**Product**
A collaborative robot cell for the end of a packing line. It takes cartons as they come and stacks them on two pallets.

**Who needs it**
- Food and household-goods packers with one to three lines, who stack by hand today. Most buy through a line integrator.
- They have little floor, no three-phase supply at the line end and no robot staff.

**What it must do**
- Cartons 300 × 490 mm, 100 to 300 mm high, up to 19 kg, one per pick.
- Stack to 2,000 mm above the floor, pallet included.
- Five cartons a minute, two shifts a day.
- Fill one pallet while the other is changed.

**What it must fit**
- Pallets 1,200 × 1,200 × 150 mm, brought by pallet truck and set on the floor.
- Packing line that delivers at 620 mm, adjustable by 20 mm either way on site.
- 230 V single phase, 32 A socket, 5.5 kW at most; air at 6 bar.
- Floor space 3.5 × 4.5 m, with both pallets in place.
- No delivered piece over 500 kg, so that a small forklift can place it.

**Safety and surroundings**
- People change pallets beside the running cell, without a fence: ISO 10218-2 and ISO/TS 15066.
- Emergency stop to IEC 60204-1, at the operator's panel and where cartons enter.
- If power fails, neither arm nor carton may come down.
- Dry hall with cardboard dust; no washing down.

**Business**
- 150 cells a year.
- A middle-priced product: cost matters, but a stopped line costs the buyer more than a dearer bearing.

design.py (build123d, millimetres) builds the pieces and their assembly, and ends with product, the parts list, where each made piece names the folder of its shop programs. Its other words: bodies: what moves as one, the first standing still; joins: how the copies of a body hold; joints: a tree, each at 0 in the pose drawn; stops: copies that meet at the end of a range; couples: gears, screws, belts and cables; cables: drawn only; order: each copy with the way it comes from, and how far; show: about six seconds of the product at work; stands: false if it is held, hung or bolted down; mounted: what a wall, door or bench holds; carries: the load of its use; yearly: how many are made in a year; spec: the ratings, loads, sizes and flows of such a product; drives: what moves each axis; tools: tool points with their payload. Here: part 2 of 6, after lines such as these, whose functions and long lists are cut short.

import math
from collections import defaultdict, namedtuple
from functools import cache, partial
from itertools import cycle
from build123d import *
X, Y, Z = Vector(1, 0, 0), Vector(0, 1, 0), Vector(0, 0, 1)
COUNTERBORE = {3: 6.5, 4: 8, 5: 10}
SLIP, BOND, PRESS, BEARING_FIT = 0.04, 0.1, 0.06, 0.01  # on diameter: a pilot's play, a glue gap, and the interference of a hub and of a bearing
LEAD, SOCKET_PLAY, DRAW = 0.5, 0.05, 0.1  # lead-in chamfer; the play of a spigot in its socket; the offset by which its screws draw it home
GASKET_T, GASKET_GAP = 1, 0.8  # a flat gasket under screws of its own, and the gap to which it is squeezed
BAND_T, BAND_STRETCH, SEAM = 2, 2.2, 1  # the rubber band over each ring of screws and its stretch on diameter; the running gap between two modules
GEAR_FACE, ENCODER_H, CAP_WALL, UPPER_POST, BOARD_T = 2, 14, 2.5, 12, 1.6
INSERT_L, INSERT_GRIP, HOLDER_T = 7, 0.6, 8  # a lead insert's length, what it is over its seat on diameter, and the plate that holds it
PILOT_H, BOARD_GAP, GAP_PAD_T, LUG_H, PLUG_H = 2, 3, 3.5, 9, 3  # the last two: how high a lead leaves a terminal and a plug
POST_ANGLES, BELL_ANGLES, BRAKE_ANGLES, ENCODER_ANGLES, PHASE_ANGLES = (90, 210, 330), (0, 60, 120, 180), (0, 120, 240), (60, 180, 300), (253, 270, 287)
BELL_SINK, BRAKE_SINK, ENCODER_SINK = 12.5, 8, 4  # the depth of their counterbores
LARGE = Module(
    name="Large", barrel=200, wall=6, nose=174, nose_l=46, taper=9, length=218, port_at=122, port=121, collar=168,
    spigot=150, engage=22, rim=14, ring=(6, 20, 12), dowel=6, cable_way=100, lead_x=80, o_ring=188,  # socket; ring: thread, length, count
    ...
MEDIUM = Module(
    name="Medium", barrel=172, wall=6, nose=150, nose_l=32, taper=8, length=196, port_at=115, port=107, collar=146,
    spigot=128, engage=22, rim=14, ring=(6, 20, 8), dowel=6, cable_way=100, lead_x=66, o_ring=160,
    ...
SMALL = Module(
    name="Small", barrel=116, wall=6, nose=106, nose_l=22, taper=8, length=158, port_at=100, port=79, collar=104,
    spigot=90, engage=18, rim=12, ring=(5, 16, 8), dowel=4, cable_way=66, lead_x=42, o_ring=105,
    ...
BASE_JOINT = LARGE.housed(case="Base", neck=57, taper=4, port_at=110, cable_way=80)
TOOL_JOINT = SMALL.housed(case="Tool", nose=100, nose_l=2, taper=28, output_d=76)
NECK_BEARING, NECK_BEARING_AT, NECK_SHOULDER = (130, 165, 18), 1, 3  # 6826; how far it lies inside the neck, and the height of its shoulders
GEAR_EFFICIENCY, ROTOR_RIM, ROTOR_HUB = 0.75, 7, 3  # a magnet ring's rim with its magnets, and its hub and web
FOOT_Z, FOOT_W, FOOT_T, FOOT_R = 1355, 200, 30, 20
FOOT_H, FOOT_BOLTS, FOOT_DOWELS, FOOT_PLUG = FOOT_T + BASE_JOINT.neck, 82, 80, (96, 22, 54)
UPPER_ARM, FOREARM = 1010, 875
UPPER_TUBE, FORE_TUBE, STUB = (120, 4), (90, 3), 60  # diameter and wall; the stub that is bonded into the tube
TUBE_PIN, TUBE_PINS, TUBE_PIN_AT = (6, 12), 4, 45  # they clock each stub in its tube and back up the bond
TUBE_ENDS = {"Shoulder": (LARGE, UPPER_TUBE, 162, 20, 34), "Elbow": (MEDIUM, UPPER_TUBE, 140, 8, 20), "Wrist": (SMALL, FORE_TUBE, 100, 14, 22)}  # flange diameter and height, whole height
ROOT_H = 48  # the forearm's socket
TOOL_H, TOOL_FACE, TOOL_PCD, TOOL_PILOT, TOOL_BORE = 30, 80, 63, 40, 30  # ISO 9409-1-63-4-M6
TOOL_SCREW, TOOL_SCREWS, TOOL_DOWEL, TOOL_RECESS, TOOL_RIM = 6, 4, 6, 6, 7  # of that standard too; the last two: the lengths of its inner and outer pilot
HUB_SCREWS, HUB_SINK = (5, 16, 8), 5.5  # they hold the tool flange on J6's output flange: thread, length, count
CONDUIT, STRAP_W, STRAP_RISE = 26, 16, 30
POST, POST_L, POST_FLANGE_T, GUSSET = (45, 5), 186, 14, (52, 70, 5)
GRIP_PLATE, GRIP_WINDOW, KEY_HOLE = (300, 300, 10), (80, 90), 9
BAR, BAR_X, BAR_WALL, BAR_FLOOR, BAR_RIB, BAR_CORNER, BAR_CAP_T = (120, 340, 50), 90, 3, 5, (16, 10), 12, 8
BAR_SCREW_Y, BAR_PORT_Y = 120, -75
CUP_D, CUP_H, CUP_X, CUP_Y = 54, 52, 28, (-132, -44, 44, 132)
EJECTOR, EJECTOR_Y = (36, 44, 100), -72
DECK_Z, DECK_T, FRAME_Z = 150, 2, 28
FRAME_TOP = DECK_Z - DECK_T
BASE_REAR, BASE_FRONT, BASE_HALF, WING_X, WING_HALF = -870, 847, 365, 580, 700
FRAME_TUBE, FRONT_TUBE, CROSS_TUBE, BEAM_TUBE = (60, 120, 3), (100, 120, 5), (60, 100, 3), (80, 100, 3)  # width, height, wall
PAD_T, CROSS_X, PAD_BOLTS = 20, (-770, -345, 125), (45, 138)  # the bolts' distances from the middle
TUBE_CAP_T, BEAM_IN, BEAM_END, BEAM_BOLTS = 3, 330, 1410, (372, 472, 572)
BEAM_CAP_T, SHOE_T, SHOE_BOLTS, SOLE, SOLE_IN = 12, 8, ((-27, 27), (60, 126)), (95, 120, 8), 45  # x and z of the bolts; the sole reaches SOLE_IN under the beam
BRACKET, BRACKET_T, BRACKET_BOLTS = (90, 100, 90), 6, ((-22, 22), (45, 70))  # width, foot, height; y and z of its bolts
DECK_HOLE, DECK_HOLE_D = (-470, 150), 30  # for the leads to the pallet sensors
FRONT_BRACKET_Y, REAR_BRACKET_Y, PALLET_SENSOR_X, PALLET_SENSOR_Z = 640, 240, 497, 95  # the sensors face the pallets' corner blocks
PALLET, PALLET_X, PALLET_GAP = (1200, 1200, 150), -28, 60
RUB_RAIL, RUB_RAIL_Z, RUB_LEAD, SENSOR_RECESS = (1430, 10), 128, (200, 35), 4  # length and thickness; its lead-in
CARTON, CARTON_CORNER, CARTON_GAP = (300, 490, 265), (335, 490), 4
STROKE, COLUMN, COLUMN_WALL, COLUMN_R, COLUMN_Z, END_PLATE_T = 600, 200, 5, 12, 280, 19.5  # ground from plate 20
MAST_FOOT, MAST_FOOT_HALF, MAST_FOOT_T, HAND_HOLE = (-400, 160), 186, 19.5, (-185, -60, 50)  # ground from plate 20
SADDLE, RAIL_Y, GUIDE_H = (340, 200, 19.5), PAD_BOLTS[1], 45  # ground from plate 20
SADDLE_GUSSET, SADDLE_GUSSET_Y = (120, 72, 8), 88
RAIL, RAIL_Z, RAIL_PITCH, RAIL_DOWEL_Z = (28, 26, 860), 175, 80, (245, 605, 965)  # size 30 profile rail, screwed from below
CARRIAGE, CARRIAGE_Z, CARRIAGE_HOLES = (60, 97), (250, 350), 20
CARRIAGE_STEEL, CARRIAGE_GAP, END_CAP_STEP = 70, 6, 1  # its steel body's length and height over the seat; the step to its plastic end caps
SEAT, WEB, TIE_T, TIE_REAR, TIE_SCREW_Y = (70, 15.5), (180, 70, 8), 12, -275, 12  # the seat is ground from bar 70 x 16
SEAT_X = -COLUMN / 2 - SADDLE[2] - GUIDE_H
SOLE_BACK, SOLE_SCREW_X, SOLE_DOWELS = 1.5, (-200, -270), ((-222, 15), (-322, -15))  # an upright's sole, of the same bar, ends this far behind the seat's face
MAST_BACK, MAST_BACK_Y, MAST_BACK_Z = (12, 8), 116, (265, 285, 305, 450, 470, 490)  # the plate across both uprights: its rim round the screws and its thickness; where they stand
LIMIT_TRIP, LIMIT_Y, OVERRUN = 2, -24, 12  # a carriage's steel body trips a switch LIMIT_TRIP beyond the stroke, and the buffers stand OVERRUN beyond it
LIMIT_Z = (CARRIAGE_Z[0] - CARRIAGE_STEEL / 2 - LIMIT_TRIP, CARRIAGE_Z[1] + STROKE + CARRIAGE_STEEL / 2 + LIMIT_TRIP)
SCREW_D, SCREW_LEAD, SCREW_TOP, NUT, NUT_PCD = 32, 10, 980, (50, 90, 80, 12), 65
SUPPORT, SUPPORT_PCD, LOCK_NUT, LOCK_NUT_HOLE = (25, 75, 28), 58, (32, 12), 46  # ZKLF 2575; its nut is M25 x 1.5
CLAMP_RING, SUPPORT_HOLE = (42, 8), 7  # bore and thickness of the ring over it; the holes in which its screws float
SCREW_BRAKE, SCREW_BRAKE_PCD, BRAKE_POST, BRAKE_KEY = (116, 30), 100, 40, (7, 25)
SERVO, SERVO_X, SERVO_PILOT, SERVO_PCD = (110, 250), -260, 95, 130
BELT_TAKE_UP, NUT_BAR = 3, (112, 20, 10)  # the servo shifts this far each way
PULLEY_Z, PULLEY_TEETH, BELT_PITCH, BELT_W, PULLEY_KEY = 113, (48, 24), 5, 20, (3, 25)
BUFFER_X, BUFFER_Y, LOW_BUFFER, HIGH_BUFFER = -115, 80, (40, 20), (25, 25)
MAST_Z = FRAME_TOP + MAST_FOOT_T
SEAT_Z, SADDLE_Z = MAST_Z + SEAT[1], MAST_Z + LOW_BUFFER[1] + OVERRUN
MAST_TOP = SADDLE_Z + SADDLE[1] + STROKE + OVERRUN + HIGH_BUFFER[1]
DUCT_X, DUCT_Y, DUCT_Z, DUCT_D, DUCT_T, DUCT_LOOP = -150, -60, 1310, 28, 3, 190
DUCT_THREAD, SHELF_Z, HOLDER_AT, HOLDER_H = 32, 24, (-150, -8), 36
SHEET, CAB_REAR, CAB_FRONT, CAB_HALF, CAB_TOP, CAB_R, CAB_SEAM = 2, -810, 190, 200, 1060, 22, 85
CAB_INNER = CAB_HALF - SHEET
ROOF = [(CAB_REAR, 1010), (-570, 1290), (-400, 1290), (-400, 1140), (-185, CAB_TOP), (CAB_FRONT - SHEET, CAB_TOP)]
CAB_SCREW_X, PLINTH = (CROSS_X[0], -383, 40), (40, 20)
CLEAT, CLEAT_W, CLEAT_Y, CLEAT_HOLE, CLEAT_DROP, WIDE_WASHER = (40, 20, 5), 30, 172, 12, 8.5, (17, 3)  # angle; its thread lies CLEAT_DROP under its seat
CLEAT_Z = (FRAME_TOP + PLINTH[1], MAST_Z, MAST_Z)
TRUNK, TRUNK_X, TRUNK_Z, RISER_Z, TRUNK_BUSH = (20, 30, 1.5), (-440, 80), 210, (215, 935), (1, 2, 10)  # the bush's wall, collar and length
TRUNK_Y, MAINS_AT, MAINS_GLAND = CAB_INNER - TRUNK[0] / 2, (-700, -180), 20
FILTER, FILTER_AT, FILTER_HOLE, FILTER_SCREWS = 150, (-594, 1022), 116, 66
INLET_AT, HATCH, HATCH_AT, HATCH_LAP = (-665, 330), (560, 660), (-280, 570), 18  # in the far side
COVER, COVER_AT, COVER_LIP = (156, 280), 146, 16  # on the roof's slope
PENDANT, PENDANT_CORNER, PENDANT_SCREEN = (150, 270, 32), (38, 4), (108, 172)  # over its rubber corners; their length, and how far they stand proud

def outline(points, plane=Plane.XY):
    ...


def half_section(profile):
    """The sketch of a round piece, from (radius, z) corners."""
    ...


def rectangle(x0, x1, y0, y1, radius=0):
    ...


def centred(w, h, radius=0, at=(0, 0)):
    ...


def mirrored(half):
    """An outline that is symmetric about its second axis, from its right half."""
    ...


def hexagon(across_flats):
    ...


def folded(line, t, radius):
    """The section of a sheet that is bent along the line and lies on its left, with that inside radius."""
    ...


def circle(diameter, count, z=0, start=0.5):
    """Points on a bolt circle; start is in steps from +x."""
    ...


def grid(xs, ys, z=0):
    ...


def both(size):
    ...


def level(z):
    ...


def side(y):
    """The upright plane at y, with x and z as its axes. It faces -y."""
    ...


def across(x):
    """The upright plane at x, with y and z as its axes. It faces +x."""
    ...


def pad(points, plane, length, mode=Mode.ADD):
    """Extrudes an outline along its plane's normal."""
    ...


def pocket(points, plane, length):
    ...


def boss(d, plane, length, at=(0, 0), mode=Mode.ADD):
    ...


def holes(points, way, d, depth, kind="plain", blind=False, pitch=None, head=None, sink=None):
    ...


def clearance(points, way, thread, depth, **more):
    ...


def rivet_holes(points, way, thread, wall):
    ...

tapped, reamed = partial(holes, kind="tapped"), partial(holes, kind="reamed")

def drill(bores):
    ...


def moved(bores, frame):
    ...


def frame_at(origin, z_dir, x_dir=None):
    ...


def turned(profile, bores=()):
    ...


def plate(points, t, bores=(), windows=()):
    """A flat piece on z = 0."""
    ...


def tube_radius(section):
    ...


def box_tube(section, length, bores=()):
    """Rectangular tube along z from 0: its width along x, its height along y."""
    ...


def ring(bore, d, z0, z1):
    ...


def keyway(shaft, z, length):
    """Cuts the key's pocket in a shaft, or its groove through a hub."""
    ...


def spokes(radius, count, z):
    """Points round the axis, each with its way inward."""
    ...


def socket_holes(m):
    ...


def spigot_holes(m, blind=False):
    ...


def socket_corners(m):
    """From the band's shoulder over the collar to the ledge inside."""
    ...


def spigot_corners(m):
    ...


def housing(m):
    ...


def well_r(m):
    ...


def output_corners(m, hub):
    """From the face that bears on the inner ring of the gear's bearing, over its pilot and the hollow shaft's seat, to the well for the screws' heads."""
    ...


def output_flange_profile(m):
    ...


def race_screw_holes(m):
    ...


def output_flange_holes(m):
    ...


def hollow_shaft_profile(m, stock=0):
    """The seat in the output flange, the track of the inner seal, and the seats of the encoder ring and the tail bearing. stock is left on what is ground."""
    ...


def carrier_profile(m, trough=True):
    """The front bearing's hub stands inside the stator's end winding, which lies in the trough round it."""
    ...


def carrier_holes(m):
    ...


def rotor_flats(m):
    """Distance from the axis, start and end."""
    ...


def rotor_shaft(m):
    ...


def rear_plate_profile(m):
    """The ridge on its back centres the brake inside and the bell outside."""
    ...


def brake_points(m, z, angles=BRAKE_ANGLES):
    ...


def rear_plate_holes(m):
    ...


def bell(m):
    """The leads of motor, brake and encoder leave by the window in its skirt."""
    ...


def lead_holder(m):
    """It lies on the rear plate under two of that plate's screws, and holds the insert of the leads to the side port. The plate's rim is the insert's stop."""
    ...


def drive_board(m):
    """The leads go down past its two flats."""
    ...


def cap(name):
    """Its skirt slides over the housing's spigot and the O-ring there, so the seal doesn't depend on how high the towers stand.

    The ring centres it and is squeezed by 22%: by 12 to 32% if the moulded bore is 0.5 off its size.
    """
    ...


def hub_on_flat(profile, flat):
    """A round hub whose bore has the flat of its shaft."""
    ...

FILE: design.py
def make_magnet_ring(m):
    """A large ring is hollow between its hub and its rim."""
    hub, rim, end = m.magnet_seat / 2 + ROTOR_HUB, m.air_gap / 2 - ROTOR_RIM, m.stack_z + m.stack
    hollow = [(rim, end), (rim, m.stack_z + ROTOR_HUB, 2), (hub, m.stack_z + ROTOR_HUB, 2), (hub, end)] * (rim - hub > ROTOR_RIM)
    return turned([(m.magnet_seat / 2, m.stack_z), (m.air_gap / 2, m.stack_z), (m.air_gap / 2, end), *hollow, (m.magnet_seat / 2, end)])


def encoder_threads(m):
    return tapped(brake_points(m, m.encoder_z - PILOT_H, ENCODER_ANGLES), -Z, 3, 6, blind=True)


def disc_r(m):
    return m.brake_d / 2 - 2 * m.small - 1


def make_brake(m):
    """Its own screws bear on its steel body. The step on its back centres the encoder head."""
    z, bore, slot, step = m.brake_z, m.hub_d / 2 + 4, disc_r(m) + 0.5, m.encoder_z - PILOT_H
    screws = clearance(brake_points(m, m.encoder_z), -Z, m.small, m.brake_h, head=(COUNTERBORE[m.small], BRAKE_SINK))
    return turned([(bore, z), (m.brake_d / 2, z), (m.brake_d / 2, step), (slot - SLIP / 2, step), (slot - SLIP / 2, m.encoder_z, -0.3), (bore, m.encoder_z),
                   (bore, z + 7.2), (slot, z + 7.2), (slot, z + 3.8), (bore, z + 3.8)], screws + encoder_threads(m))


def make_brake_disc(m):
    """Its hub lies between the shaft's shoulder and the encoder ring."""
    z, r, flat = m.brake_z, m.hub_d / 2, rotor_flats(m)[1]
    return hub_on_flat([(r, flat[1]), (r + 3, flat[1]), (r + 3, z + 4), (disc_r(m), z + 4), (disc_r(m), z + 7), (r + 3, z + 7), (r + 3, flat[2]), (r, flat[2])], flat)


def make_encoder_head(m):
    z, top, wall, bore = m.encoder_z, m.encoder_z + ENCODER_H, disc_r(m) + 0.5, m.tube[0] / 2 + 1
    return turned([(wall, z - PILOT_H), (m.brake_d / 2, z - PILOT_H), (m.brake_d / 2, top), (wall, top), (wall, z + 8), (bore, z + 8), (bore, z + 6), (wall, z + 6)],
                  clearance(brake_points(m, top, ENCODER_ANGLES), -Z, 3, ENCODER_H + PILOT_H, head=(COUNTERBORE[3], ENCODER_SINK)))


def make_motor_code_ring(m):
    return ring(m.hub_d - 1, 2 * disc_r(m) - 1, m.encoder_z + 1, m.encoder_z + 5)


def make_output_code_ring(m):
    return ring(m.tube[0] - 1 + BOND, 2 * disc_r(m) - 1, m.encoder_z + 9, m.encoder_z + 13)


def make_lip_seal(m):
    """It sits in the bearing's outer ring and runs on the hardened and ground rim of the inner one."""
    outer, lip, z, end = m.seal[0] / 2, m.race / 2, GEAR_FACE, GEAR_FACE + m.seal[1]
    return turned([(lip + 0.5, z), (outer, z), (outer, end), (outer - 1, end), (outer - 1, z + 1), (lip + 1.5, z + 1), (lip + 1.2, end - 0.5), (lip, end - 1)])


def make_inner_seal(m):
    """It runs on the hollow shaft's track, 52 HRC and plunge-ground to Ra 0.4, and keeps the gear's grease from brake and encoders."""
    (_, outer, w), lip, end = m.inner_seal, m.inner_seal[0] / 2, rotor_flats(m)[0][1]
    return turned([(lip + 0.5, end), (outer / 2, end), (outer / 2, end - w), (outer / 2 - 1, end - w), (outer / 2 - 1, end - 1), (lip + 1.3, end - 1), (lip + 1, end - w), (lip, end - w + 0.5)])


# ================================================================ foot, tubes and tool flange
def neck_bearing_z():
    return SEAM + NECK_BEARING_AT - BASE_JOINT.neck


def foot_profile(flange_d):
    """The foot is J1's output flange. Its pedestal stands inside the neck, and carries the neck's bearing low down"""
    r, seat, z, flange = NECK_BEARING[0] / 2, NECK_BEARING[0] / 2 + BEARING_FIT, neck_bearing_z(), FOOT_T - FOOT_H
    return [(well_r(BASE_JOINT), -FOOT_H, -LEAD), (flange_d / 2, -FOOT_H), (flange_d / 2, flange), (r + NECK_SHOULDER, flange, 1), (r + NECK_SHOULDER, z), (seat, z),
            (seat, z + NECK_BEARING[2]), (r - 1, z + NECK_BEARING[2] + 3), *output_corners(BASE_JOINT, r - 1)]


def foot_bolts(z):
    return grid(both(FOOT_BOLTS), both(FOOT_BOLTS), z)


def foot_dowels(z):
    return grid(both(FOOT_DOWELS), [0], z)


def foot_plug_z():
    return FOOT_T / 2 - FOOT_H


def foot_plug_screws(y):
    return [(x, y, foot_plug_z()) for x in both(FOOT_PLUG[0] / 2 - 8)]


def foot_holes():
    m, face = BASE_JOINT, -FOOT_W / 2
    return (race_screw_holes(m) + clearance(foot_bolts(FOOT_T - FOOT_H), -Z, 12, FOOT_T) + holes(foot_dowels(-FOOT_H), Z, 8.1, 9, blind=True)
            + holes([(0, face, foot_plug_z())], Y, m.insert[1], FOOT_W / 2 - well_r(m) + 1, head=(m.insert[0], INSERT_L)) + tapped(foot_plug_screws(face), Y, 4, 10, blind=True))


def make_arm_foot():
    with BuildPart() as part:
        revolve(half_section(foot_profile(2 * FOOT_W)), Axis.Z)
        pad(centred(FOOT_W, FOOT_W, FOOT_R), level(-FOOT_H), 2 * FOOT_H, Mode.INTERSECT)
        flange = part.faces().filter_by(Plane.XY).sort_by_distance((FOOT_BOLTS, FOOT_BOLTS, FOOT_T - FOOT_H))[0]
        chamfer(flange.outer_wire().edges(), LEAD)
        drill(foot_holes())
    return part.part


def make_foot_plug():
    """Its hood stands up beside the neck."""
    w, deep, high = FOOT_PLUG
    with BuildPart() as part:
        pad(centred(w, high, 5, (0, 1 + high / 2 - FOOT_H)), side(-FOOT_W / 2), deep)
        fillet(part.faces().sort_by(Axis.Y)[0].edges(), 2)
        pocket(centred(w - 36, FOOT_T - 6, 2, (0, foot_plug_z())), side(-FOOT_W / 2), deep - 3)
        drill(clearance(foot_plug_screws(-FOOT_W / 2 - deep), Y, 4, deep))
    return part.part


def stub_corners(tube, z, sign):
    """From the tube's shoulder over the stub that is bonded into it, to the stub's bore."""
    r = tube[0] / 2 - tube[1] - 2 * BOND
    return [(tube[0] / 2 + 2, z), (r, z), (r, z + sign * STUB, -1), (r - 4, z + sign * STUB, -LEAD)]


def stub_holes(tube, z):
    return [h for p, inward in spokes(tube[0] / 2 - tube[1] - 2 * BOND, TUBE_PINS, z) for h in reamed([p], inward, TUBE_PIN[0], 4)]


def tube_end_holes(name):
    m, tube, _, _, high = TUBE_ENDS[name]
    return spigot_holes(m) + stub_holes(tube, high + TUBE_PIN_AT)


def forearm_root_holes():
    return socket_holes(MEDIUM) + stub_holes(FORE_TUBE, -ROOT_H - TUBE_PIN_AT)


def tube_end_profile(name):
    m, tube, flange, flange_h, high = TUBE_ENDS[name]
    stub, spigot = stub_corners(tube, high, 1), (m.spigot - SOCKET_PLAY) / 2
    return [*spigot_corners(m), (spigot, LEAD), (flange / 2, LEAD, -LEAD), (flange / 2, flange_h), *stub, (stub[-1][0], 10), (m.opening / 2, 0)]


def forearm_root_profile():
    m, stub = MEDIUM, stub_corners(FORE_TUBE, -ROOT_H, -1)
    return [(m.collar / 2 - 5, -m.engage - 12), (m.collar / 2, -m.engage - 6), (m.collar / 2, -m.band_w), *socket_corners(m), (m.opening / 2, -m.engage),
            (m.opening / 2, -m.engage - 4), (stub[-1][0], -m.engage - 17), *stub[::-1]]


UPPER_TUBE_L = UPPER_ARM - LARGE.port - TUBE_ENDS["Shoulder"][4] - MEDIUM.port - TUBE_ENDS["Elbow"][4]
FORE_TUBE_AT = MEDIUM.port_at + SEAM + ROOT_H
FORE_TUBE_L = FOREARM - FORE_TUBE_AT - SMALL.port - TUBE_ENDS["Wrist"][4]


def round_tube(size, length, bores=()):
    return turned(rectangle(size[0] / 2 - size[1], size[0] / 2, 0, length), bores)


def tube_pins(radius, length):
    return [spot for z in (TUBE_PIN_AT, length - TUBE_PIN_AT) for spot in spokes(radius, TUBE_PINS, z)]


def tube_holes(size, length):
    return [h for p, inward in tube_pins(size[0] / 2, length) for h in holes([p], inward, TUBE_PIN[0] + 0.1, size[1])]


def make_upper_tube():
    return round_tube(UPPER_TUBE, UPPER_TUBE_L, tube_holes(UPPER_TUBE, UPPER_TUBE_L))


def make_forearm_tube():
    return round_tube(FORE_TUBE, FORE_TUBE_L, tube_holes(FORE_TUBE, FORE_TUBE_L))


def make_forearm_root():
    return turned(forearm_root_profile(), forearm_root_holes())


def hub_circle(count, z, start=0.5):
    """In the middle of the rim of J6's output flange."""
    return circle(TOOL_JOINT.output_d / 2 + well_r(TOOL_JOINT), count, z, start)


def tool_output_flange_holes():
    m, (d, long, count) = TOOL_JOINT, HUB_SCREWS
    return (race_screw_holes(m) + tapped(hub_circle(count, -m.engage), Z, d, long + HUB_SINK + m.engage - TOOL_H + 1.5, blind=True)
            + holes(hub_circle(1, -m.engage), Z, m.dowel + 0.1, m.dowel + 1, blind=True))


def tool_flange_profile():
    """A cup round J6's output flange. Its cone carries on the taper of the nose."""
    m = TOOL_JOINT
    return [(TOOL_PILOT / 2, -TOOL_H, -LEAD), (TOOL_FACE / 2, -TOOL_H, -LEAD), (TOOL_FACE / 2, TOOL_RIM - TOOL_H), (m.nose / 2 - 1, -2), (m.nose / 2 - 1, 0, -LEAD),
            (m.output_d / 2, 0, -LEAD), (m.output_d / 2, -m.engage), (TOOL_BORE / 2, -m.engage, -LEAD), (TOOL_BORE / 2, TOOL_RECESS - TOOL_H), (TOOL_PILOT / 2, TOOL_RECESS - TOOL_H)]


def tool_dowel(z):
    return TOOL_PCD / 2, 0, z


def tool_screws(z):
    return circle(TOOL_PCD, TOOL_SCREWS, z)


def tool_flange_holes():
    m, (d, _, count), thick = TOOL_JOINT, HUB_SCREWS, TOOL_H - TOOL_JOINT.engage
    return (clearance(hub_circle(count, -TOOL_H), Z, d, thick, head=(COUNTERBORE[d], HUB_SINK)) + reamed(hub_circle(1, -m.engage), -Z, m.dowel, m.dowel, blind=True)
            + tapped(tool_screws(-TOOL_H), Z, TOOL_SCREW, thick) + reamed([tool_dowel(-TOOL_H)], Z, TOOL_DOWEL, TOOL_DOWEL, blind=True))


def make_tool_flange():
    return turned(tool_flange_profile(), tool_flange_holes())


def make_sealing_plug():
    """It shuts the tool flange's bore, and with it the inside of the arm."""
    r, wall, bottom, top = TOOL_BORE / 2 + 0.4, 2.5, TOOL_RECESS - TOOL_H, -SMALL.engage
    return turned([(0, bottom), (r, bottom, -1), (r, top), (r + 2, top), (r + 2, top + 1.5), (r - wall, top + 1.5), (r - wall, bottom + wall), (0, bottom + wall)])


def make_strap(d):
    """A clip round a tube, with its screw lugs and the eye for the conduit on +x."""
    eye = d / 2 + STRAP_RISE
    with BuildPart() as part:
        boss(d + 5, level(-STRAP_W / 2), STRAP_W)
        boss(CONDUIT + 10, level(-STRAP_W / 2), STRAP_W, (eye, 0))
        pad(rectangle(-d / 2 - 12, eye, -7, 7, 2), level(-STRAP_W / 2), STRAP_W)
        boss(d, level(-STRAP_W), 2 * STRAP_W, mode=Mode.SUBTRACT)
        boss(CONDUIT + 2, level(-STRAP_W), 2 * STRAP_W, (eye, 0), Mode.SUBTRACT)
        pocket(rectangle(-d, 0, -1, 1), level(-STRAP_W), 2 * STRAP_W)
    return part.part


def make_base_housing(): return housing(BASE_JOINT)
def make_large_housing(): return housing(LARGE)
def make_medium_housing(): return housing(MEDIUM)
def make_small_housing(): return housing(SMALL)
def make_tool_housing(): return housing(TOOL_JOINT)
def make_large_output_flange(): return turned(output_flange_profile(LARGE), output_flange_holes(LARGE))
def make_medium_output_flange(): return turned(output_flange_profile(MEDIUM), output_flange_holes(MEDIUM))
def make_small_output_flange(): return turned(output_flange_profile(SMALL), output_flange_holes(SMALL))
def make_tool_output_flange(): return turned(output_flange_profile(TOOL_JOINT), tool_output_flange_holes())
def make_large_hollow_shaft(): return turned(hollow_shaft_profile(LARGE))
def make_medium_hollow_shaft(): return turned(hollow_shaft_profile(MEDIUM))
def make_small_hollow_shaft(): return turned(hollow_shaft_profile(SMALL))
def make_large_motor_carrier(): return turned(carrier_profile(LARGE), carrier_holes(LARGE))
def make_medium_motor_carrier(): return turned(carrier_profile(MEDIUM), carrier_holes(MEDIUM))
def make_small_motor_carrier(): return turned(carrier_profile(SMALL), carrier_holes(SMALL))
def make_large_rotor_shaft(): return rotor_shaft(LARGE)
def make_medium_rotor_shaft(): return rotor_shaft(MEDIUM)
def make_small_rotor_shaft(): return rotor_shaft(SMALL)
def make_large_rear_plate(): return turned(rear_plate_profile(LARGE), rear_plate_holes(LARGE))
def make_medium_rear_plate(): return turned(rear_plate_profile(MEDIUM), rear_plate_holes(MEDIUM))
def make_small_rear_plate(): return turned(rear_plate_profile(SMALL), rear_plate_holes(SMALL))
def make_large_bell(): return bell(LARGE)
def make_medium_bell(): return bell(MEDIUM)
def make_small_bell(): return bell(SMALL)
def make_big_drive_board(): return drive_board(LARGE)
def make_small_drive_board(): return drive_board(SMALL)
def make_base_cap(): return cap("Base")
def make_shoulder_cap(): return cap("Shoulder")
def make_elbow_cap(): return cap("Elbow")
def make_roll_cap(): return cap("Roll")
def make_wrist_cap(): return cap("Wrist")
def make_tool_cap(): return cap("Tool")
def make_large_lead_holder(): return lead_holder(LARGE)
def make_medium_lead_holder(): return lead_holder(MEDIUM)
def make_small_lead_holder(): return lead_holder(SMALL)
def make_shoulder_tube_end(): return turned(tube_end_profile("Shoulder"), tube_end_holes("Shoulder"))
def make_elbow_tube_end(): return turned(tube_end_profile("Elbow"), tube_end_holes("Elbow"))
def make_wrist_tube_end(): return turned(tube_end_profile("Wrist"), tube_end_holes("Wrist"))


# ================================================================ gripper
def gripper_post_profile():
    """Post and flange are one piece, with a fillet that clears the screws' heads."""
    pilot, r, under = (TOOL_PILOT - SLIP) / 2, POST[0] / 2, -POST_FLANGE_T
    return [(r - POST[1], under - POST_L), (r, under - POST_L), (r, under, 3), (TOOL_FACE / 2, under, -3), (TOOL_FACE / 2, 0, -LEAD),
            (pilot, 0), (pilot, 5, -LEAD), (TOOL_BORE / 2, 5, -LEAD), (TOOL_BORE / 2, under - 5), (r - POST[1], under - 8)]


def gripper_post_holes():
    return clearance(tool_screws(0), -Z, TOOL_SCREW, POST_FLANGE_T) + holes([tool_dowel(0)], -Z, TOOL_DOWEL + 0.1, POST_FLANGE_T)


def make_gripper_post():
    return turned(gripper_post_profile(), gripper_post_holes())


def make_post_gusset():
    w, high, t = GUSSET
    return plate([(0, 0), (w, 0), (w, 6), (6, high), (0, high)], t)


def bar_screw_points(z):
    return grid(both((BAR[0] - BAR_CORNER) / 2), both(BAR_SCREW_Y), z)


def ejector_screws(z):
    return grid(both(EJECTOR[0] / 2 + 7), [EJECTOR_Y], z)


def gripper_plate_holes():
    t = GRIP_PLATE[2]
    bars = [(x + at, y, z) for at in both(BAR_X) for x, y, z in bar_screw_points(t)]
    return clearance(bars, -Z, 5, t) + holes([(0, 0, t)], -Z, TOOL_BORE, t) + holes(tool_screws(t), -Z, KEY_HOLE, t) + tapped(ejector_screws(t), -Z, 5, t)


def make_gripper_plate():
    w, long, t = GRIP_PLATE
    windows = [centred(*GRIP_WINDOW, 15, (x, y)) for x in both(BAR_X) for y in both(BAR_PORT_Y)]
    return plate(centred(w, long, 12), t, gripper_plate_holes(), windows)


def bar_section():
    """Outline and chamber of the extrusion; its top lies at 0."""
    w, high, c = BAR[0] / 2, BAR[2], BAR_CORNER
    outside = mirrored([(w, -high, 2), (w, -high + c), (w - 1, -high + c + 1), (w - 1, -c - 1), (w, -c), (w, 0, 2)])
    inside = w - 1 - BAR_WALL
    chamber = mirrored([(w - c, BAR_FLOOR - high, 2), (w - c, c - high, 2), (inside, c - high, 2), (inside, -c, 2), (w - c, -c, 2), (w - c, -BAR_WALL, 2),
                        (BAR_RIB[0] / 2, -BAR_WALL, 2), (BAR_RIB[0] / 2, -BAR_RIB[1], 2)])  # the rib carries the port's thread
    return outside, chamber


def bar_cap_points(y):
    return [(x, y, z) for x in both((BAR[0] - BAR_CORNER) / 2) for z in (-BAR_CORNER / 2, BAR_CORNER / 2 - BAR[2])]


def cup_points():
    return grid(both(CUP_X), CUP_Y, -BAR[2])


def vacuum_bar_holes():
    ends = [h for sign in both(1) for h in tapped(bar_cap_points(sign * BAR[1] / 2), -Y * sign, 5, 13, blind=True)]
    return (ends + tapped(bar_screw_points(0), -Z, 5, 7.5, blind=True) + tapped([(0, BAR_PORT_Y, 0)], -Z, 10, BAR_RIB[1], pitch=1) + tapped(cup_points(), Z, 10, BAR_FLOOR, pitch=1))


def make_vacuum_bar():
    outside, chamber = bar_section()
    with BuildPart() as part:
        pad(outside, side(BAR[1] / 2), BAR[1])
        pocket(chamber, side(BAR[1] / 2), BAR[1])
        drill(vacuum_bar_holes())
    return part.part


def bar_cap_holes(t):
    return clearance([(x, z + BAR[2] / 2, t) for x, _, z in bar_cap_points(0)], -Z, 5, t)


def make_bar_cap():
    return plate(centred(BAR[0] + 2, BAR[2] + 2, 3), BAR_CAP_T, bar_cap_holes(BAR_CAP_T))


def make_bar_gasket():
    return plate(centred(BAR[0], BAR[2], 2), GASKET_T, bar_cap_holes(GASKET_T))


def make_cup_stem():
    with BuildPart() as part:
        pad(hexagon(17), level(-6), 6)
        boss(10, Plane.XY, BAR_FLOOR)
        boss(14, level(-12), 6)
        boss(5, level(-12), 12 + BAR_FLOOR, mode=Mode.SUBTRACT)
    return part.part


def make_cup():
    r, step = CUP_D / 2, (CUP_H - 12) / 5
    folds = [(r - 9 * (k % 2 == 0), -12 - k * step) for k in range(6)]
    return turned([(7, -6), (r - 10, -6), *folds, *((x - 2, z) for x, z in folds[::-1]), (7, -12)])


def make_elbow_fitting():
    """A push-in elbow whose mouth points to +x."""
    with BuildPart() as part:
        pad(hexagon(14), Plane.XY, 6)
        boss(10, level(-BAR_RIB[1]), BAR_RIB[1])
        boss(14, level(6), 20)
        boss(13, across(0), 22, (0, 18))
        boss(6, level(-BAR_RIB[1]), BAR_RIB[1] + 18, mode=Mode.SUBTRACT)
        boss(8, across(-3), 25, (0, 18), Mode.SUBTRACT)
    return part.part


def make_ejector():
    w, deep, high = EJECTOR
    with BuildPart() as part:
        pad(centred(w, deep, 4, (0, EJECTOR_Y)), Plane.XY, high)
        pad(centred(w + 26, 16, 3, (0, EJECTOR_Y)), Plane.XY, 4)
        boss(22, side(EJECTOR_Y - deep / 2), 8, (0, high - 24))  # vacuum switch
        boss(18, side(EJECTOR_Y - deep / 2), 22, (0, 24))  # silencer
        drill(clearance(ejector_screws(4), -Z, 5, 4) + ejector_holes())
    return part.part


def ejector_holes():
    return tapped([(0, EJECTOR_Y, EJECTOR[2])], -Z, 25, 10, blind=True, pitch=1.5)


def make_conduit_fitting():
    return turned([(9, -9), (12.5, -9), (12.5, 0), (18, 0), (18, 28, -2), (CONDUIT / 2 + 0.5, 28), (CONDUIT / 2 + 0.5, 4), (9, 4)])


# ================================================================ base
# The frame's tubes lie along their own z, with y up; each is drawn about its middle line.
FRAME_MID = FRAME_Z + FRAME_TUBE[1] / 2
SIDE_Y, FRONT_X = BASE_HALF - FRAME_TUBE[0] / 2, BASE_FRONT - FRONT_TUBE[0] / 2
SIDE_L, INNER_HALF = WING_X - BASE_REAR - TUBE_CAP_T, BASE_HALF - FRAME_TUBE[0]
WING_L, STRUT_L = 2 * (WING_HALF - TUBE_CAP_T), BASE_FRONT - FRONT_TUBE[0] - WING_X - FRAME_TUBE[0]
STRUT_X, STRUT_Y = WING_X + FRAME_TUBE[0], [s * y for s in both(1) for y in (SIDE_Y, (WING_L - FRAME_TUBE[0]) / 2)]
DECK_SIDE_X, DECK_WING_Y, DECK_FRONT_Y = (-830, -370, 90, 550), (-660, 660), (-220, 220)
BEAM_X, BEAM_Z = BASE_FRONT - FRONT_TUBE[0] + FRONT_TUBE[2] + BEAM_TUBE[0] / 2, FRAME_TOP - FRONT_TUBE[2] - BEAM_TUBE[1] / 2


def deck_nuts(section, spots):
    return rivet_holes([(0, section[1] / 2, s) for s in spots], -Y, 5, section[2])


def bracket_nuts(section, middles):
    spots = [(section[0] / 2, z - FRAME_MID, middle + y) for middle in middles for y in BRACKET_BOLTS[0] for z in BRACKET_BOLTS[1]]
    return rivet_holes(spots, -X, 8, section[2])


def side_tube_holes():
    """The pallet sensor sits in the inner wall and looks through the outer one. Both are tapped, so that one tube serves both sides."""
    sensor = [h for s in both(1) for h in tapped([(s * FRAME_TUBE[0] / 2, PALLET_SENSOR_Z - FRAME_MID, PALLET_SENSOR_X - BASE_REAR - TUBE_CAP_T)], -X * s, 18, FRAME_TUBE[2], pitch=1)]
    return deck_nuts(FRAME_TUBE, [x - BASE_REAR - TUBE_CAP_T for x in DECK_SIDE_X]) + sensor


def rear_tube_holes():
    return bracket_nuts(FRAME_TUBE, [INNER_HALF + y for y in both(REAR_BRACKET_Y)]) + deck_nuts(FRAME_TUBE, [INNER_HALF])


def wing_tube_holes():
    return deck_nuts(FRAME_TUBE, [WING_L / 2 + y for y in DECK_WING_Y])


def front_tube_holes():
    clamps = [(FRONT_TUBE[0] / 2, BEAM_Z - FRAME_MID, WING_HALF + y * s) for y in BEAM_BOLTS for s in both(1)]
    return (bracket_nuts(FRONT_TUBE, [WING_HALF + y for y in both(FRONT_BRACKET_Y)]) + rivet_holes(clamps, -X, 8, FRONT_TUBE[2])
            + deck_nuts(FRONT_TUBE, [WING_HALF + y for y in DECK_FRONT_Y]))


def wing_strut_holes():
    return deck_nuts(FRAME_TUBE, [STRUT_L / 2])


def vent(section, length):
    return holes([(0, -section[1] / 2, length / 2)], Y, 6, section[2])


def make_side_tube(): return box_tube(FRAME_TUBE, SIDE_L, side_tube_holes())
def make_rear_tube(): return box_tube(FRAME_TUBE, 2 * INNER_HALF, rear_tube_holes())
def make_wing_tube(): return box_tube(FRAME_TUBE, WING_L, wing_tube_holes())
def make_front_tube(): return box_tube(FRONT_TUBE, 2 * WING_HALF, front_tube_holes())
def make_wing_strut(): return box_tube(FRAME_TUBE, STRUT_L, wing_strut_holes())
def make_cross_tube(): return box_tube(CROSS_TUBE, 2 * INNER_HALF, vent(CROSS_TUBE, 2 * INNER_HALF))
def make_tube_cap(): return plate(centred(*FRAME_TUBE[:2], tube_radius(FRAME_TUBE)), TUBE_CAP_T)

def make_rub_rail():
    """A pallet's deck slides in along it, and stays PALLET_GAP off the base: a full stack stands outside the shoulder's sweep."""
    long, t = RUB_RAIL
    return plate([(0, 0), (long, 0), (long, PALLET_GAP), (RUB_LEAD[0], PALLET_GAP, 40), (0, PALLET_GAP - RUB_LEAD[1])], t)


def make_belt_pan():
    return plate(rectangle(CROSS_X[1] + CROSS_TUBE[0] / 2, CROSS_X[2] - CROSS_TUBE[0] / 2, *both(INNER_HALF), -8), SHEET)


def pad_bolts(xs, z):
    return grid(xs, [y for size in PAD_BOLTS for y in both(size)], z)


def pad_holes():
    return tapped(pad_bolts([0], PAD_T), -Z, 12, PAD_T)


def make_mounting_pad():
    return plate(centred(CROSS_TUBE[0] - 12, 2 * CAB_HALF + 40), PAD_T, pad_holes())


def deck_screws(z):
    spots = grid(DECK_SIDE_X, both(SIDE_Y)) + grid([WING_X + FRAME_TUBE[0] / 2], DECK_WING_Y) + grid([FRONT_X], DECK_FRONT_Y) + grid([STRUT_X + STRUT_L / 2], STRUT_Y)
    spots += [(BASE_REAR + TUBE_CAP_T + FRAME_TUBE[0] / 2, 0, 0)]
    return [(x, y, z) for x, y, _ in spots]


def make_deck():
    half = [(BASE_REAR, BASE_HALF, 4), (WING_X, BASE_HALF, 4), (WING_X, WING_HALF, 4), (BASE_FRONT, WING_HALF, 4)]
    edge = [*half, *((x, -y, r) for x, y, r in reversed(half))]
    windows = [rectangle(MAST_FOOT[0] - 2, MAST_FOOT[1] + 2, *both(MAST_FOOT_HALF + 2)), centred(PLINTH[0] + 4, 2 * MAST_FOOT_HALF + 4, 0, (CROSS_X[0], 0))]
    leads = holes(grid([DECK_HOLE[0]], both(DECK_HOLE[1]), DECK_T), -Z, DECK_HOLE_D, DECK_T) + holes([(*MAINS_AT, DECK_T)], -Z, MAINS_GLAND + 0.5, DECK_T)
    return plate(edge, DECK_T, holes(deck_screws(DECK_T), -Z, 6.5, DECK_T) + leads, windows)


def make_guide_beam():
    return box_tube(BEAM_TUBE, BEAM_END - BEAM_IN)


def beam_cap_holes():
    return tapped(grid(SHOE_BOLTS[0], [z - BEAM_Z for z in SHOE_BOLTS[1]], BEAM_CAP_T), -Z, 8, BEAM_CAP_T)


def make_beam_cap():
    return plate(centred(*BEAM_TUBE[:2], tube_radius(BEAM_TUBE)), BEAM_CAP_T, beam_cap_holes())


def make_beam_shoe():
    half, top = SOLE[0] / 2, BEAM_Z + BEAM_TUBE[1] / 2
    return plate(mirrored([(half, SOLE[2]), (half, top, 5)]), SHOE_T, clearance(grid(*SHOE_BOLTS, SHOE_T), -Z, 8, SHOE_T))


def make_beam_gusset():
    long, high = SOLE_IN + BEAM_CAP_T - 5, BEAM_Z - BEAM_TUBE[1] / 2 - SOLE[2] - 2
    return plate([(0, 0), (long, 0), (long, 8), (8, high), (0, high)], SHOE_T)


def make_beam_sole():
    """The beam's end lies at y = 0."""
    w, long, t = SOLE
    return plate(rectangle(*both(w / 2), SOLE_IN - long, SOLE_IN, 5), t, holes([(0, SOLE_IN - long + 22, t)], -Z, 14, t))


def bracket_bolts():
    return [(BRACKET_T, y, z) for y in BRACKET_BOLTS[0] for z in BRACKET_BOLTS[1]]


def make_floor_bracket():
    w, foot, high = BRACKET
    with BuildPart() as part:
        pad(folded([(0, high), (0, 0), (foot, 0)], BRACKET_T, 8), side(w / 2), w)
        drill(clearance(bracket_bolts(), -X, 8, BRACKET_T) + holes([(foot - 30, 0, BRACKET_T)], -Z, 14, BRACKET_T))
    return part.part


def make_barrel_sensor(d, out, inside):
    """A threaded sensor: its face stands out of the wall by out, and its lead leaves at the other end."""
    return turned([(0, -inside), (d / 2, -inside, -0.5), (d / 2, out, -0.5), (0, out)])


def make_pallet():
    """A plastic grid pallet on three runners."""
    w, _, high = PALLET
    deck, runner, block, cells = 34, 22, 150, 9
    rows = (block - w) / 2, 0, (w - block) / 2
    field = (w - 3 * block) / 2
    wide = [sign * (block / 2 + (k + 0.5) * field / 7) for sign in both(1) for k in range(7)]
    narrow = [row + k * 42 for row in rows for k in (-1, 0, 1)]
    along = [(k - cells) * (w - 90) / (2 * cells) for k in range(2 * cells + 1)]
    with BuildPart() as part:
        for y in rows:
            pad(centred(w, block, 45, (0, y)), Plane.XY, runner)
            for x in rows:
                pad(centred(block + 130 * (x == 0), block, 45, (x, y)), level(runner), high - deck - runner)
        openings = [Wire.make_rect(*size, Plane(p)) for size, ys in (((48, 41), wide), ((46, 22), narrow)) for p in grid(along, ys, high - deck)]
        extrude(Face(outline(centred(w, w, 45), level(high - deck)).wire(), openings), deck, dir=Z, clean=False)
    return part.part


def make_carton():
    with BuildPart() as part:
        pad(centred(*CARTON[:2], 4), Plane.XY, CARTON[2])
        pocket(centred(4, CARTON[1]), level(CARTON[2] - 3), 3)  # the gap between its flaps
    return part.part


# ================================================================ lift, but for the column
SEAT_REAR = SEAT_X - SEAT[1]
WEB_Y, COLUMN_TOP = RAIL_Y + SEAT[0] / 2 - WEB[2], FOOT_Z - END_PLATE_T
SCREW_SHOULDER = BRAKE_POST + SCREW_BRAKE[1] + 1  # above the mast's foot


def cleat_threads(xs, t):
    return tapped(grid(xs, both(CLEAT_Y), t), -Z, 6, t)


def mast_bolts(z):
    return pad_bolts(CROSS_X[1:], z)


def support_screws(z):
    return circle(SUPPORT_PCD, 4, z)


def brake_posts(z):
    return circle(SCREW_BRAKE_PCD, 4, z)


def servo_screws(z):
    return [(x + SERVO_X, y, z) for x, y, _ in circle(SERVO_PCD, 4)]


def sole_screws(y, z):
    return grid(SOLE_SCREW_X, [y], z)


def sole_dowels(y, z):
    return [(x, y + aside, z) for x, aside in SOLE_DOWELS]


def mast_foot_holes():
    t = MAST_FOOT_T
    servo = holes(servo_screws(t), -Z, 8 + 2 * BELT_TAKE_UP, t) + holes([(SERVO_X, 0, t)], -Z, SERVO_PILOT + 2 * BELT_TAKE_UP, t)
    screw = holes([(0, 0, t)], -Z, LOCK_NUT_HOLE, t) + holes(support_screws(t), -Z, SUPPORT_HOLE, t) + tapped(brake_posts(t), -Z, 6, t)
    soles = [h for y in both(RAIL_Y) for h in tapped(sole_screws(y, t), -Z, 12, t) + reamed(sole_dowels(y, t), -Z, 8, t)]
    return clearance(mast_bolts(t), -Z, 12, t) + tapped(grid([BUFFER_X], both(BUFFER_Y), t), -Z, 8, t) + screw + servo + soles + cleat_threads(CAB_SCREW_X[1:], t)


def make_mast_foot():
    """Nothing is welded to it, and its top is ground: the screw's bearing and both uprights stand on that one face.

    The belt is changed through its hand hole, with the isolator locked off: the screw's own brake then holds the column.
    """
    return plate(rectangle(*MAST_FOOT, *both(MAST_FOOT_HALF), 3), MAST_FOOT_T, mast_foot_holes(), [rectangle(*HAND_HOLE[:2], *both(HAND_HOLE[2]), 25)])


def mast_sole_holes():
    t = SEAT[1]
    return clearance([*sole_screws(0, t), (CROSS_X[1], 0, t)], -Z, 12, t) + reamed(sole_dowels(0, t), -Z, 8, t)


def make_mast_sole():
    """Nothing of an upright stands proud of the seat's face, so the wheel runs out at both ends. The underside is ground square to that face."""
    return plate(rectangle(SEAT_REAR - WEB[0], SEAT_X - SOLE_BACK, *both(SEAT[0] / 2)), SEAT[1], mast_sole_holes())


def clamp_ring_holes():
    return tapped(support_screws(CLAMP_RING[1]), -Z, 6, CLAMP_RING[1])


def make_clamp_ring():
    """It lies on the outer ring of the screw's bearing, whose screws come from below, where the brake doesn't cover them."""
    return turned(rectangle(CLAMP_RING[0] / 2, SUPPORT[1] / 2, 0, CLAMP_RING[1]), clamp_ring_holes())


def servo_nut_bar_holes():
    return tapped([(x, 0, NUT_BAR[2]) for x, _, _ in circle(SERVO_PCD, 4)[:2]], -Z, 8, NUT_BAR[2])


def make_servo_nut_bar():
    return plate(centred(*NUT_BAR[:2], 3), NUT_BAR[2], servo_nut_bar_holes())


def plinth_bolts(x, z):
    return grid([x], both(PAD_BOLTS[1]), z)


def plinth_holes():
    return clearance(plinth_bolts(0, PLINTH[1]), -Z, 12, PLINTH[1]) + cleat_threads([0], PLINTH[1])


def make_cabinet_plinth():
    return plate(centred(PLINTH[0], 2 * MAST_FOOT_HALF, 3), PLINTH[1], plinth_holes())


def rail_screw_heights():
    return [RAIL_Z + 30 + k * RAIL_PITCH for k in range(int(RAIL[2] / RAIL_PITCH) + 1)]


def rail_dowels(z):
    """The first rail is pushed against three dowels. The saddle lines up the second before its screws are tightened."""
    return grid([RAIL[0] / 2 + 3], [height - SEAT_Z for height in RAIL_DOWEL_Z], z)


def rail_seat_holes():
    """The bar lies flat here: y runs up the mast from its sole. Both edges are tapped for the mast's back, so that one upright serves both sides."""
    t, top = SEAT[1], MAST_TOP - SEAT_Z
    back = tapped(grid(both(RAIL_Y - MAST_BACK_Y), [z - SEAT_Z for z in MAST_BACK_Z], t), -Z, 8, t)
    return (clearance([(0, z - SEAT_Z, t) for z in rail_screw_heights()], -Z, 8, t) + tapped([(LIMIT_Y, z - SEAT_Z, t) for z in LIMIT_Z], -Z, 8, t, pitch=1)
            + tapped([(x, top, t / 2) for x in both(TIE_SCREW_Y)], -Y, 6, 16, blind=True) + reamed(rail_dowels(t), -Z, 6, t) + back)


def make_rail_seat():
    return plate(rectangle(*both(SEAT[0] / 2), 0, MAST_TOP - SEAT_Z), SEAT[1], rail_seat_holes())


def make_mast_web():
    """The tie bears on its top, so that a blow on the upper buffers loads the tie's screws less than twofold."""
    return plate([(0, 0), (0, MAST_TOP - SEAT_Z), (-WEB[1], MAST_TOP - SEAT_Z, 3), (-WEB[0], 60, 20), (-WEB[0], 0)], WEB[2])


def mast_back_screws(z):
    return grid(both(MAST_BACK_Y), MAST_BACK_Z, z)


def make_mast_back():
    """It makes one frame of the two uprights: with the arm over a pallet, one is pushed and the other pulled, and neither bends at its sole."""
    rim, t = MAST_BACK
    return plate(rectangle(*both(MAST_BACK_Y + rim), MAST_BACK_Z[0] - rim, MAST_BACK_Z[-1] + rim, 5), t, clearance(mast_back_screws(t), -Z, 8, t))


def tie_screws(z):
    return [(SEAT_X - SEAT[1] / 2, s * RAIL_Y + y, z) for s in both(1) for y in both(TIE_SCREW_Y)]


def mast_tie_holes():
    return clearance(tie_screws(TIE_T), -Z, 6, TIE_T) + tapped(grid([BUFFER_X], both(RAIL_Y), TIE_T), -Z, 6, TIE_T) + holes([(DUCT_X - DUCT_LOOP, DUCT_Y, TIE_T)], -Z, DUCT_THREAD + 0.5, TIE_T)


def make_mast_tie():
    front, half, gap = -COLUMN / 2 - 2, RAIL_Y + SEAT[0] / 2, RAIL_Y - SEAT[0] / 2
    edge = [(TIE_REAR, half, 20), (front, half, 5), (front, gap, 5), (TIE_REAR + 30, gap, 12)]
    tip = DUCT_X - DUCT_LOOP - 26
    lug = [(TIE_REAR, DUCT_Y - 26, 8), (tip, DUCT_Y - 26, 15), (tip, DUCT_Y + 26, 15), (TIE_REAR, DUCT_Y + 26, 8)]  # for the duct's fixed end
    return plate([*edge, *((x, -y, r) for x, y, r in reversed(edge)), *lug], TIE_T, mast_tie_holes())


def rail_section(play=0):
    w, high = RAIL[0] / 2 + play, RAIL[1] + play
    return mirrored([(w, 0), (w, 7), (w - 4, 11), (w - 4, 15), (w, 19), (w, high)])


def rail_holes():
    return tapped([(0, 0, z - RAIL_Z) for z in rail_screw_heights()], Y, 8, 15, blind=True)


def make_rail():
    with BuildPart() as part:
        pad(rail_section(), Plane.XY, RAIL[2])
        drill(rail_holes())
    return part.part


def carriage_holes():
    return tapped([(x, GUIDE_H, z) for x in both(CARRIAGE_HOLES) for z in both(CARRIAGE_HOLES)], -Y, 8, 12, blind=True)


def make_carriage():
    with BuildPart() as part:
        for long, step in ((CARRIAGE_STEEL, 0), (CARRIAGE[1], END_CAP_STEP)):
            pad(rectangle(*both(CARRIAGE[0] / 2 - step), CARRIAGE_GAP + step, GUIDE_H - step), level(-long / 2), long)
        pocket(rail_section(0.03), level(-CARRIAGE[1] / 2), CARRIAGE[1])
        drill(carriage_holes())
    return part.part


def saddle_screws(z):
    return [(s * RAIL_Y + x, height - SADDLE_Z + y, z) for s in both(1) for x in both(CARRIAGE_HOLES) for height in CARRIAGE_Z for y in both(CARRIAGE_HOLES)]


def saddle_holes():
    return clearance(saddle_screws(SADDLE[2]), -Z, 8, SADDLE[2])


def make_saddle():
    return plate(rectangle(*both(SADDLE[0] / 2), 0, SADDLE[1], 5), SADDLE[2], saddle_holes())


def make_saddle_gusset():
    """It stands under the column's floor, so that the column bears on the saddle's whole height. Its corner clears the bead between the two."""
    long, high, t = SADDLE_GUSSET
    return plate([(0, 0, -t), (long, 0), (long, t), (t, high), (0, high)], t)


def duct_screws(x):
    return [(x, HOLDER_AT[1] + y, DUCT_Z) for y in both(15)]


def column_holes():
    return moved(tapped(duct_screws(-COLUMN / 2), X, 5, COLUMN_WALL), Pos(0, 0, -COLUMN_Z - END_PLATE_T))


def make_column():
    return box_tube((COLUMN, COLUMN, COLUMN_WALL, COLUMN_R), COLUMN_TOP - COLUMN_Z - END_PLATE_T, column_holes())


def column_head_holes():
    return tapped(foot_bolts(END_PLATE_T), -Z, 12, END_PLATE_T) + reamed(foot_dowels(END_PLATE_T), -Z, 8, END_PLATE_T)


def make_column_head():
    return plate(centred(COLUMN, COLUMN, COLUMN_R), END_PLATE_T, column_head_holes(), [centred(100, 100, 30)])


def column_floor_holes():
    return tapped(circle(NUT_PCD, 6), Z, 8, END_PLATE_T)


def make_column_floor():
    return plate(centred(COLUMN, COLUMN, COLUMN_R), END_PLATE_T, column_floor_holes() + holes([(0, 0, 0)], Z, NUT[0] + 1, END_PLATE_T))


def set_screw_seat(shaft, z):
    """A sunk flat, from which a pulley can't slide off."""
    pocket(rectangle(shaft / 2 - 1, shaft, *both(shaft)), level(z + BELT_W + 5), 6)


def make_ball_screw():
    """From below: the pulley's seat, the thread for the lock nut, and the journal for bearing and brake."""
    journal, collar = SUPPORT[0] / 2, MAST_Z + SCREW_SHOULDER
    with BuildPart() as part:
        revolve(half_section([(0, PULLEY_Z), (10, PULLEY_Z, -1), (10, FRAME_TOP - 2), (journal, FRAME_TOP - 2, -1), (journal, collar), (SCREW_D / 2, collar), (SCREW_D / 2, SCREW_TOP, -2), (0, SCREW_TOP)]), Axis.Z)
        set_screw_seat(20, PULLEY_Z)
        keyway(20, PULLEY_Z + PULLEY_KEY[0], PULLEY_KEY[1])
        keyway(SUPPORT[0], MAST_Z + SUPPORT[2] + BRAKE_KEY[0], BRAKE_KEY[1])
    return part.part


def make_ball_nut():
    d, long, flange, t = NUT
    bore = SCREW_D / 2 + 0.03
    return turned([(bore, -t), (flange / 2, -t), (flange / 2, 0), (d / 2, 0), (d / 2, long - t, -1), (bore, long - t)], clearance(circle(NUT_PCD, 6, -t), Z, 8, t))


def make_screw_support():
    _, d, high = SUPPORT
    return turned(rectangle(20.05, d / 2, 0, high, -0.3), clearance(support_screws(high), -Z, 6, high))


def make_screw_support_race():
    return ring(SUPPORT[0], 40, 0, SUPPORT[2])


def make_screw_brake():
    (d, high), z = SCREW_BRAKE, BRAKE_POST
    return turned([(22, z), (d / 2, z), (d / 2, z + high, -1), (22, z + high), (22, z + 11.2), (43, z + 11.2), (43, z + 4.8), (22, z + 4.8)], clearance(brake_posts(z), Z, 6, high))


def make_screw_brake_disc():
    """The lock nut clamps its hub between the bearing and the screw's shoulder."""
    bore, z = SUPPORT[0] / 2 + 0.01, BRAKE_POST
    with BuildPart() as part:
        revolve(half_section([(bore, SUPPORT[2]), (19, SUPPORT[2]), (19, z + 5), (42, z + 5), (42, z + 11), (19, z + 11), (19, SCREW_SHOULDER), (bore, SCREW_SHOULDER)]), Axis.Z)
        keyway(SUPPORT[0], SUPPORT[2], SCREW_SHOULDER)
    return part.part


def make_lift_servo():
    w, long = SERVO
    with BuildPart() as part:
        pad(centred(w, w, 8), Plane.XY, 12)
        pad(centred(w, w, -30), level(12), long - 52)
        boss(w - 24, level(long - 40), 40)
        boss(SERVO_PILOT - SLIP, level(-5), 5)
        boss(19.1, level(-5), 65, mode=Mode.SUBTRACT)
        drill(clearance(circle(SERVO_PCD, 4, 12), -Z, 8, 12))
    return part.part


def make_lift_servo_shaft():
    with BuildPart() as part:
        boss(19, level(PULLEY_Z - MAST_Z), MAST_Z - PULLEY_Z + 60)
        set_screw_seat(19, PULLEY_Z - MAST_Z)
        keyway(19, PULLEY_Z + PULLEY_KEY[0] - MAST_Z, PULLEY_KEY[1])
    return part.part


def pulley_r(teeth):
    return teeth * BELT_PITCH / math.tau - 0.57


def pulley_holes(bore):
    return tapped([(16, 0, BELT_W + 8)], -X, 5, 16 - bore / 2 + 1)


def make_pulley(teeth, bore):
    """It is drawn to the circle on which the belt lies, without teeth"""
    r, top = pulley_r(teeth), FRAME_TOP - 2 - PULLEY_Z
    with BuildPart() as part:
        revolve(half_section([(bore / 2 + 0.01, -1), (r + 3, -1), (r + 3, 0), (r, 0), (r, BELT_W + 2), (r + 3, BELT_W + 2), (r + 3, BELT_W + 3), (16, BELT_W + 3), (16, top), (bore / 2 + 0.01, top)]), Axis.Z)
        keyway(bore, -1, top + 1)
        drill(pulley_holes(bore))
    return part.part


def make_set_screw(d, length):
    return turned([(0, -length), (d / 2, -length, -0.6), (d / 2, 0), (0, 0)])


def make_loop(r0, r1, span, thick, wide):
    """A belt or chain round two wheels, the second at x = span."""
    lean = math.degrees(math.asin((r0 - r1) / span))
    with BuildPart() as part:
        for more, mode in ((thick, Mode.ADD), (0, Mode.SUBTRACT)):
            with BuildSketch():
                with BuildLine():
                    first = CenterArc((0, 0), r0 + more, 90 - lean, 180 + 2 * lean)
                    second = CenterArc((span, 0), r1 + more, lean - 90, 180 - 2 * lean)
                    Line(first @ 1, second @ 0)
                    Line(second @ 1, first @ 0)
                make_face()
            extrude(amount=wide, dir=Z, mode=mode)
    return part.part


def make_buffer(d, high, thread):
    return turned([(0, -2 * thread + 2), (thread / 2, -2 * thread + 2), (thread / 2, 0), (d / 2, 0), (d / 2, high, 2), (0, high)])


def make_duct_bracket():
    """Holds the hanging duct and the arm's conduit at the column's head; x = 0 is the column's rear face."""
    out, far = DUCT_X + COLUMN / 2, HOLDER_AT[1] + 25
    with BuildPart() as part:
        pad(folded([(0, -14), (0, SHELF_Z), (out - 30, SHELF_Z)], DUCT_T, DUCT_T), side(far), far - DUCT_Y + 28)
        drill(clearance([(-DUCT_T, y, 0) for _, y, _ in duct_screws(0)], X, 5, DUCT_T) + holes([(out, DUCT_Y, SHELF_Z)], -Z, DUCT_THREAD + 0.5, DUCT_T)
              + clearance([(HOLDER_AT[0] + COLUMN / 2, HOLDER_AT[1], SHELF_Z)], -Z, 6, DUCT_T))
    return part.part


def make_duct_fitting(long):
    """Its thread stands up through a plate; the duct snaps into it from below."""
    r, socket = DUCT_THREAD / 2, DUCT_D / 2 + 0.5
    return turned([(13, long, 1), (r, long), (r, 0), (r + 3, 0), (r + 3, -28, -2), (socket, -28), (socket, -4), (13, -4)])


def make_conduit_holder():
    with BuildPart() as part:
        boss(CONDUIT + 10, side(8), 16, (0, HOLDER_H))
        pad(centred(16, 16, 2), Plane.XY, HOLDER_H - CONDUIT / 2)
        boss(CONDUIT + 2, side(8), 16, (0, HOLDER_H), Mode.SUBTRACT)
        boss(6, level(-10), 10)
    return part.part


# ================================================================ cabinet
def slope_frame(k):
    """The outer face of one stretch of the roof: x runs along it, and z points out."""
    start, end = (Vector(x, 0, z) for x, z in ROOF[k:k + 2])
    along = (end - start).normalized()
    return frame_at(start, along.cross(Y), along)


CONSOLE, SLOPE = slope_frame(0), slope_frame(3)
PENDANT_AT = SLOPE * Pos(COVER_AT + (COVER[0] - PENDANT[0]) / 2 - SHEET, 0, SHEET)


# The sides lie flat here, with x and z of the cabinet as their axes.
def filter_screws(at, z):
    return grid(*([middle + s for s in both(FILTER_SCREWS)] for middle in at), z)


def hatch_screws(z):
    x, y = (size / 2 + HATCH_LAP / 2 for size in HATCH)
    return [(HATCH_AT[0] + u, HATCH_AT[1] + v, z) for u in both(x) for v in (-y, 0, y)]


def near_side_nuts():
    return rivet_holes(filter_screws(FILTER_AT, SHEET), -Z, 4, SHEET)


def far_side_nuts():
    return rivet_holes(filter_screws(INLET_AT, 0) + hatch_screws(0), Z, 4, SHEET)


def cabinet_side(nuts, filter_at, *windows):
    edge = [(CAB_REAR, DECK_Z), ROOF[0], *((x, z, 2 * SHEET) for x, z in ROOF[1:3]), *((x, z, SHEET) for x, z in ROOF[3:5]), (CAB_SEAM, CAB_TOP), (CAB_SEAM, DECK_Z)]
    return plate(edge, SHEET, nuts + clearance([(x, z - CLEAT_DROP, SHEET) for x, z in zip(CAB_SCREW_X, CLEAT_Z)], -Z, 6, SHEET), [centred(FILTER_HOLE, FILTER_HOLE, 4, filter_at), *windows])


def make_cabinet_near_side():
    return cabinet_side(near_side_nuts(), FILTER_AT)


def make_cabinet_far_side():
    """Its hatch opens on the lift and the valves."""
    return cabinet_side(far_side_nuts(), INLET_AT, centred(*HATCH, 15, HATCH_AT))


def cleat_holes():
    return holes([(CAB_INNER - CLEAT_Y, 0, 0)], Y, CLEAT_HOLE, CLEAT[2]) + tapped([(0, CLEAT[2] + CLEAT_DROP, 0)], X, 6, CLEAT[2])


def make_cabinet_cleat():
    """Its corner lies on z; x points away from the wall, and y down."""
    long, high, t = CLEAT
    with BuildPart() as part:
        pad([(0, 0), (long, 0), (long, t), (t, t), (t, high), (0, high)], level(-CLEAT_W / 2), CLEAT_W)
        drill(cleat_holes())
    return part.part


def make_lead_trunk(): return box_tube(TRUNK, TRUNK_X[1] - TRUNK_X[0])
def make_mains_riser(): return box_tube(TRUNK, RISER_Z[1] - RISER_Z[0])


def make_trunk_bush():
    """It lines the end of a trunk, which lies at z = 0."""
    (w, high, t), (wall, collar, long) = TRUNK, TRUNK_BUSH
    with BuildPart() as part:
        pad(centred(w - 1, high - 1, tube_radius(TRUNK)), Plane.XY, collar)
        pad(centred(w - 2 * t, high - 2 * t, tube_radius(TRUNK) - t), level(-long), long)
        pocket(centred(w - 2 * (t + wall), high - 2 * (t + wall), 1), level(-long), long + collar)
    return part.part
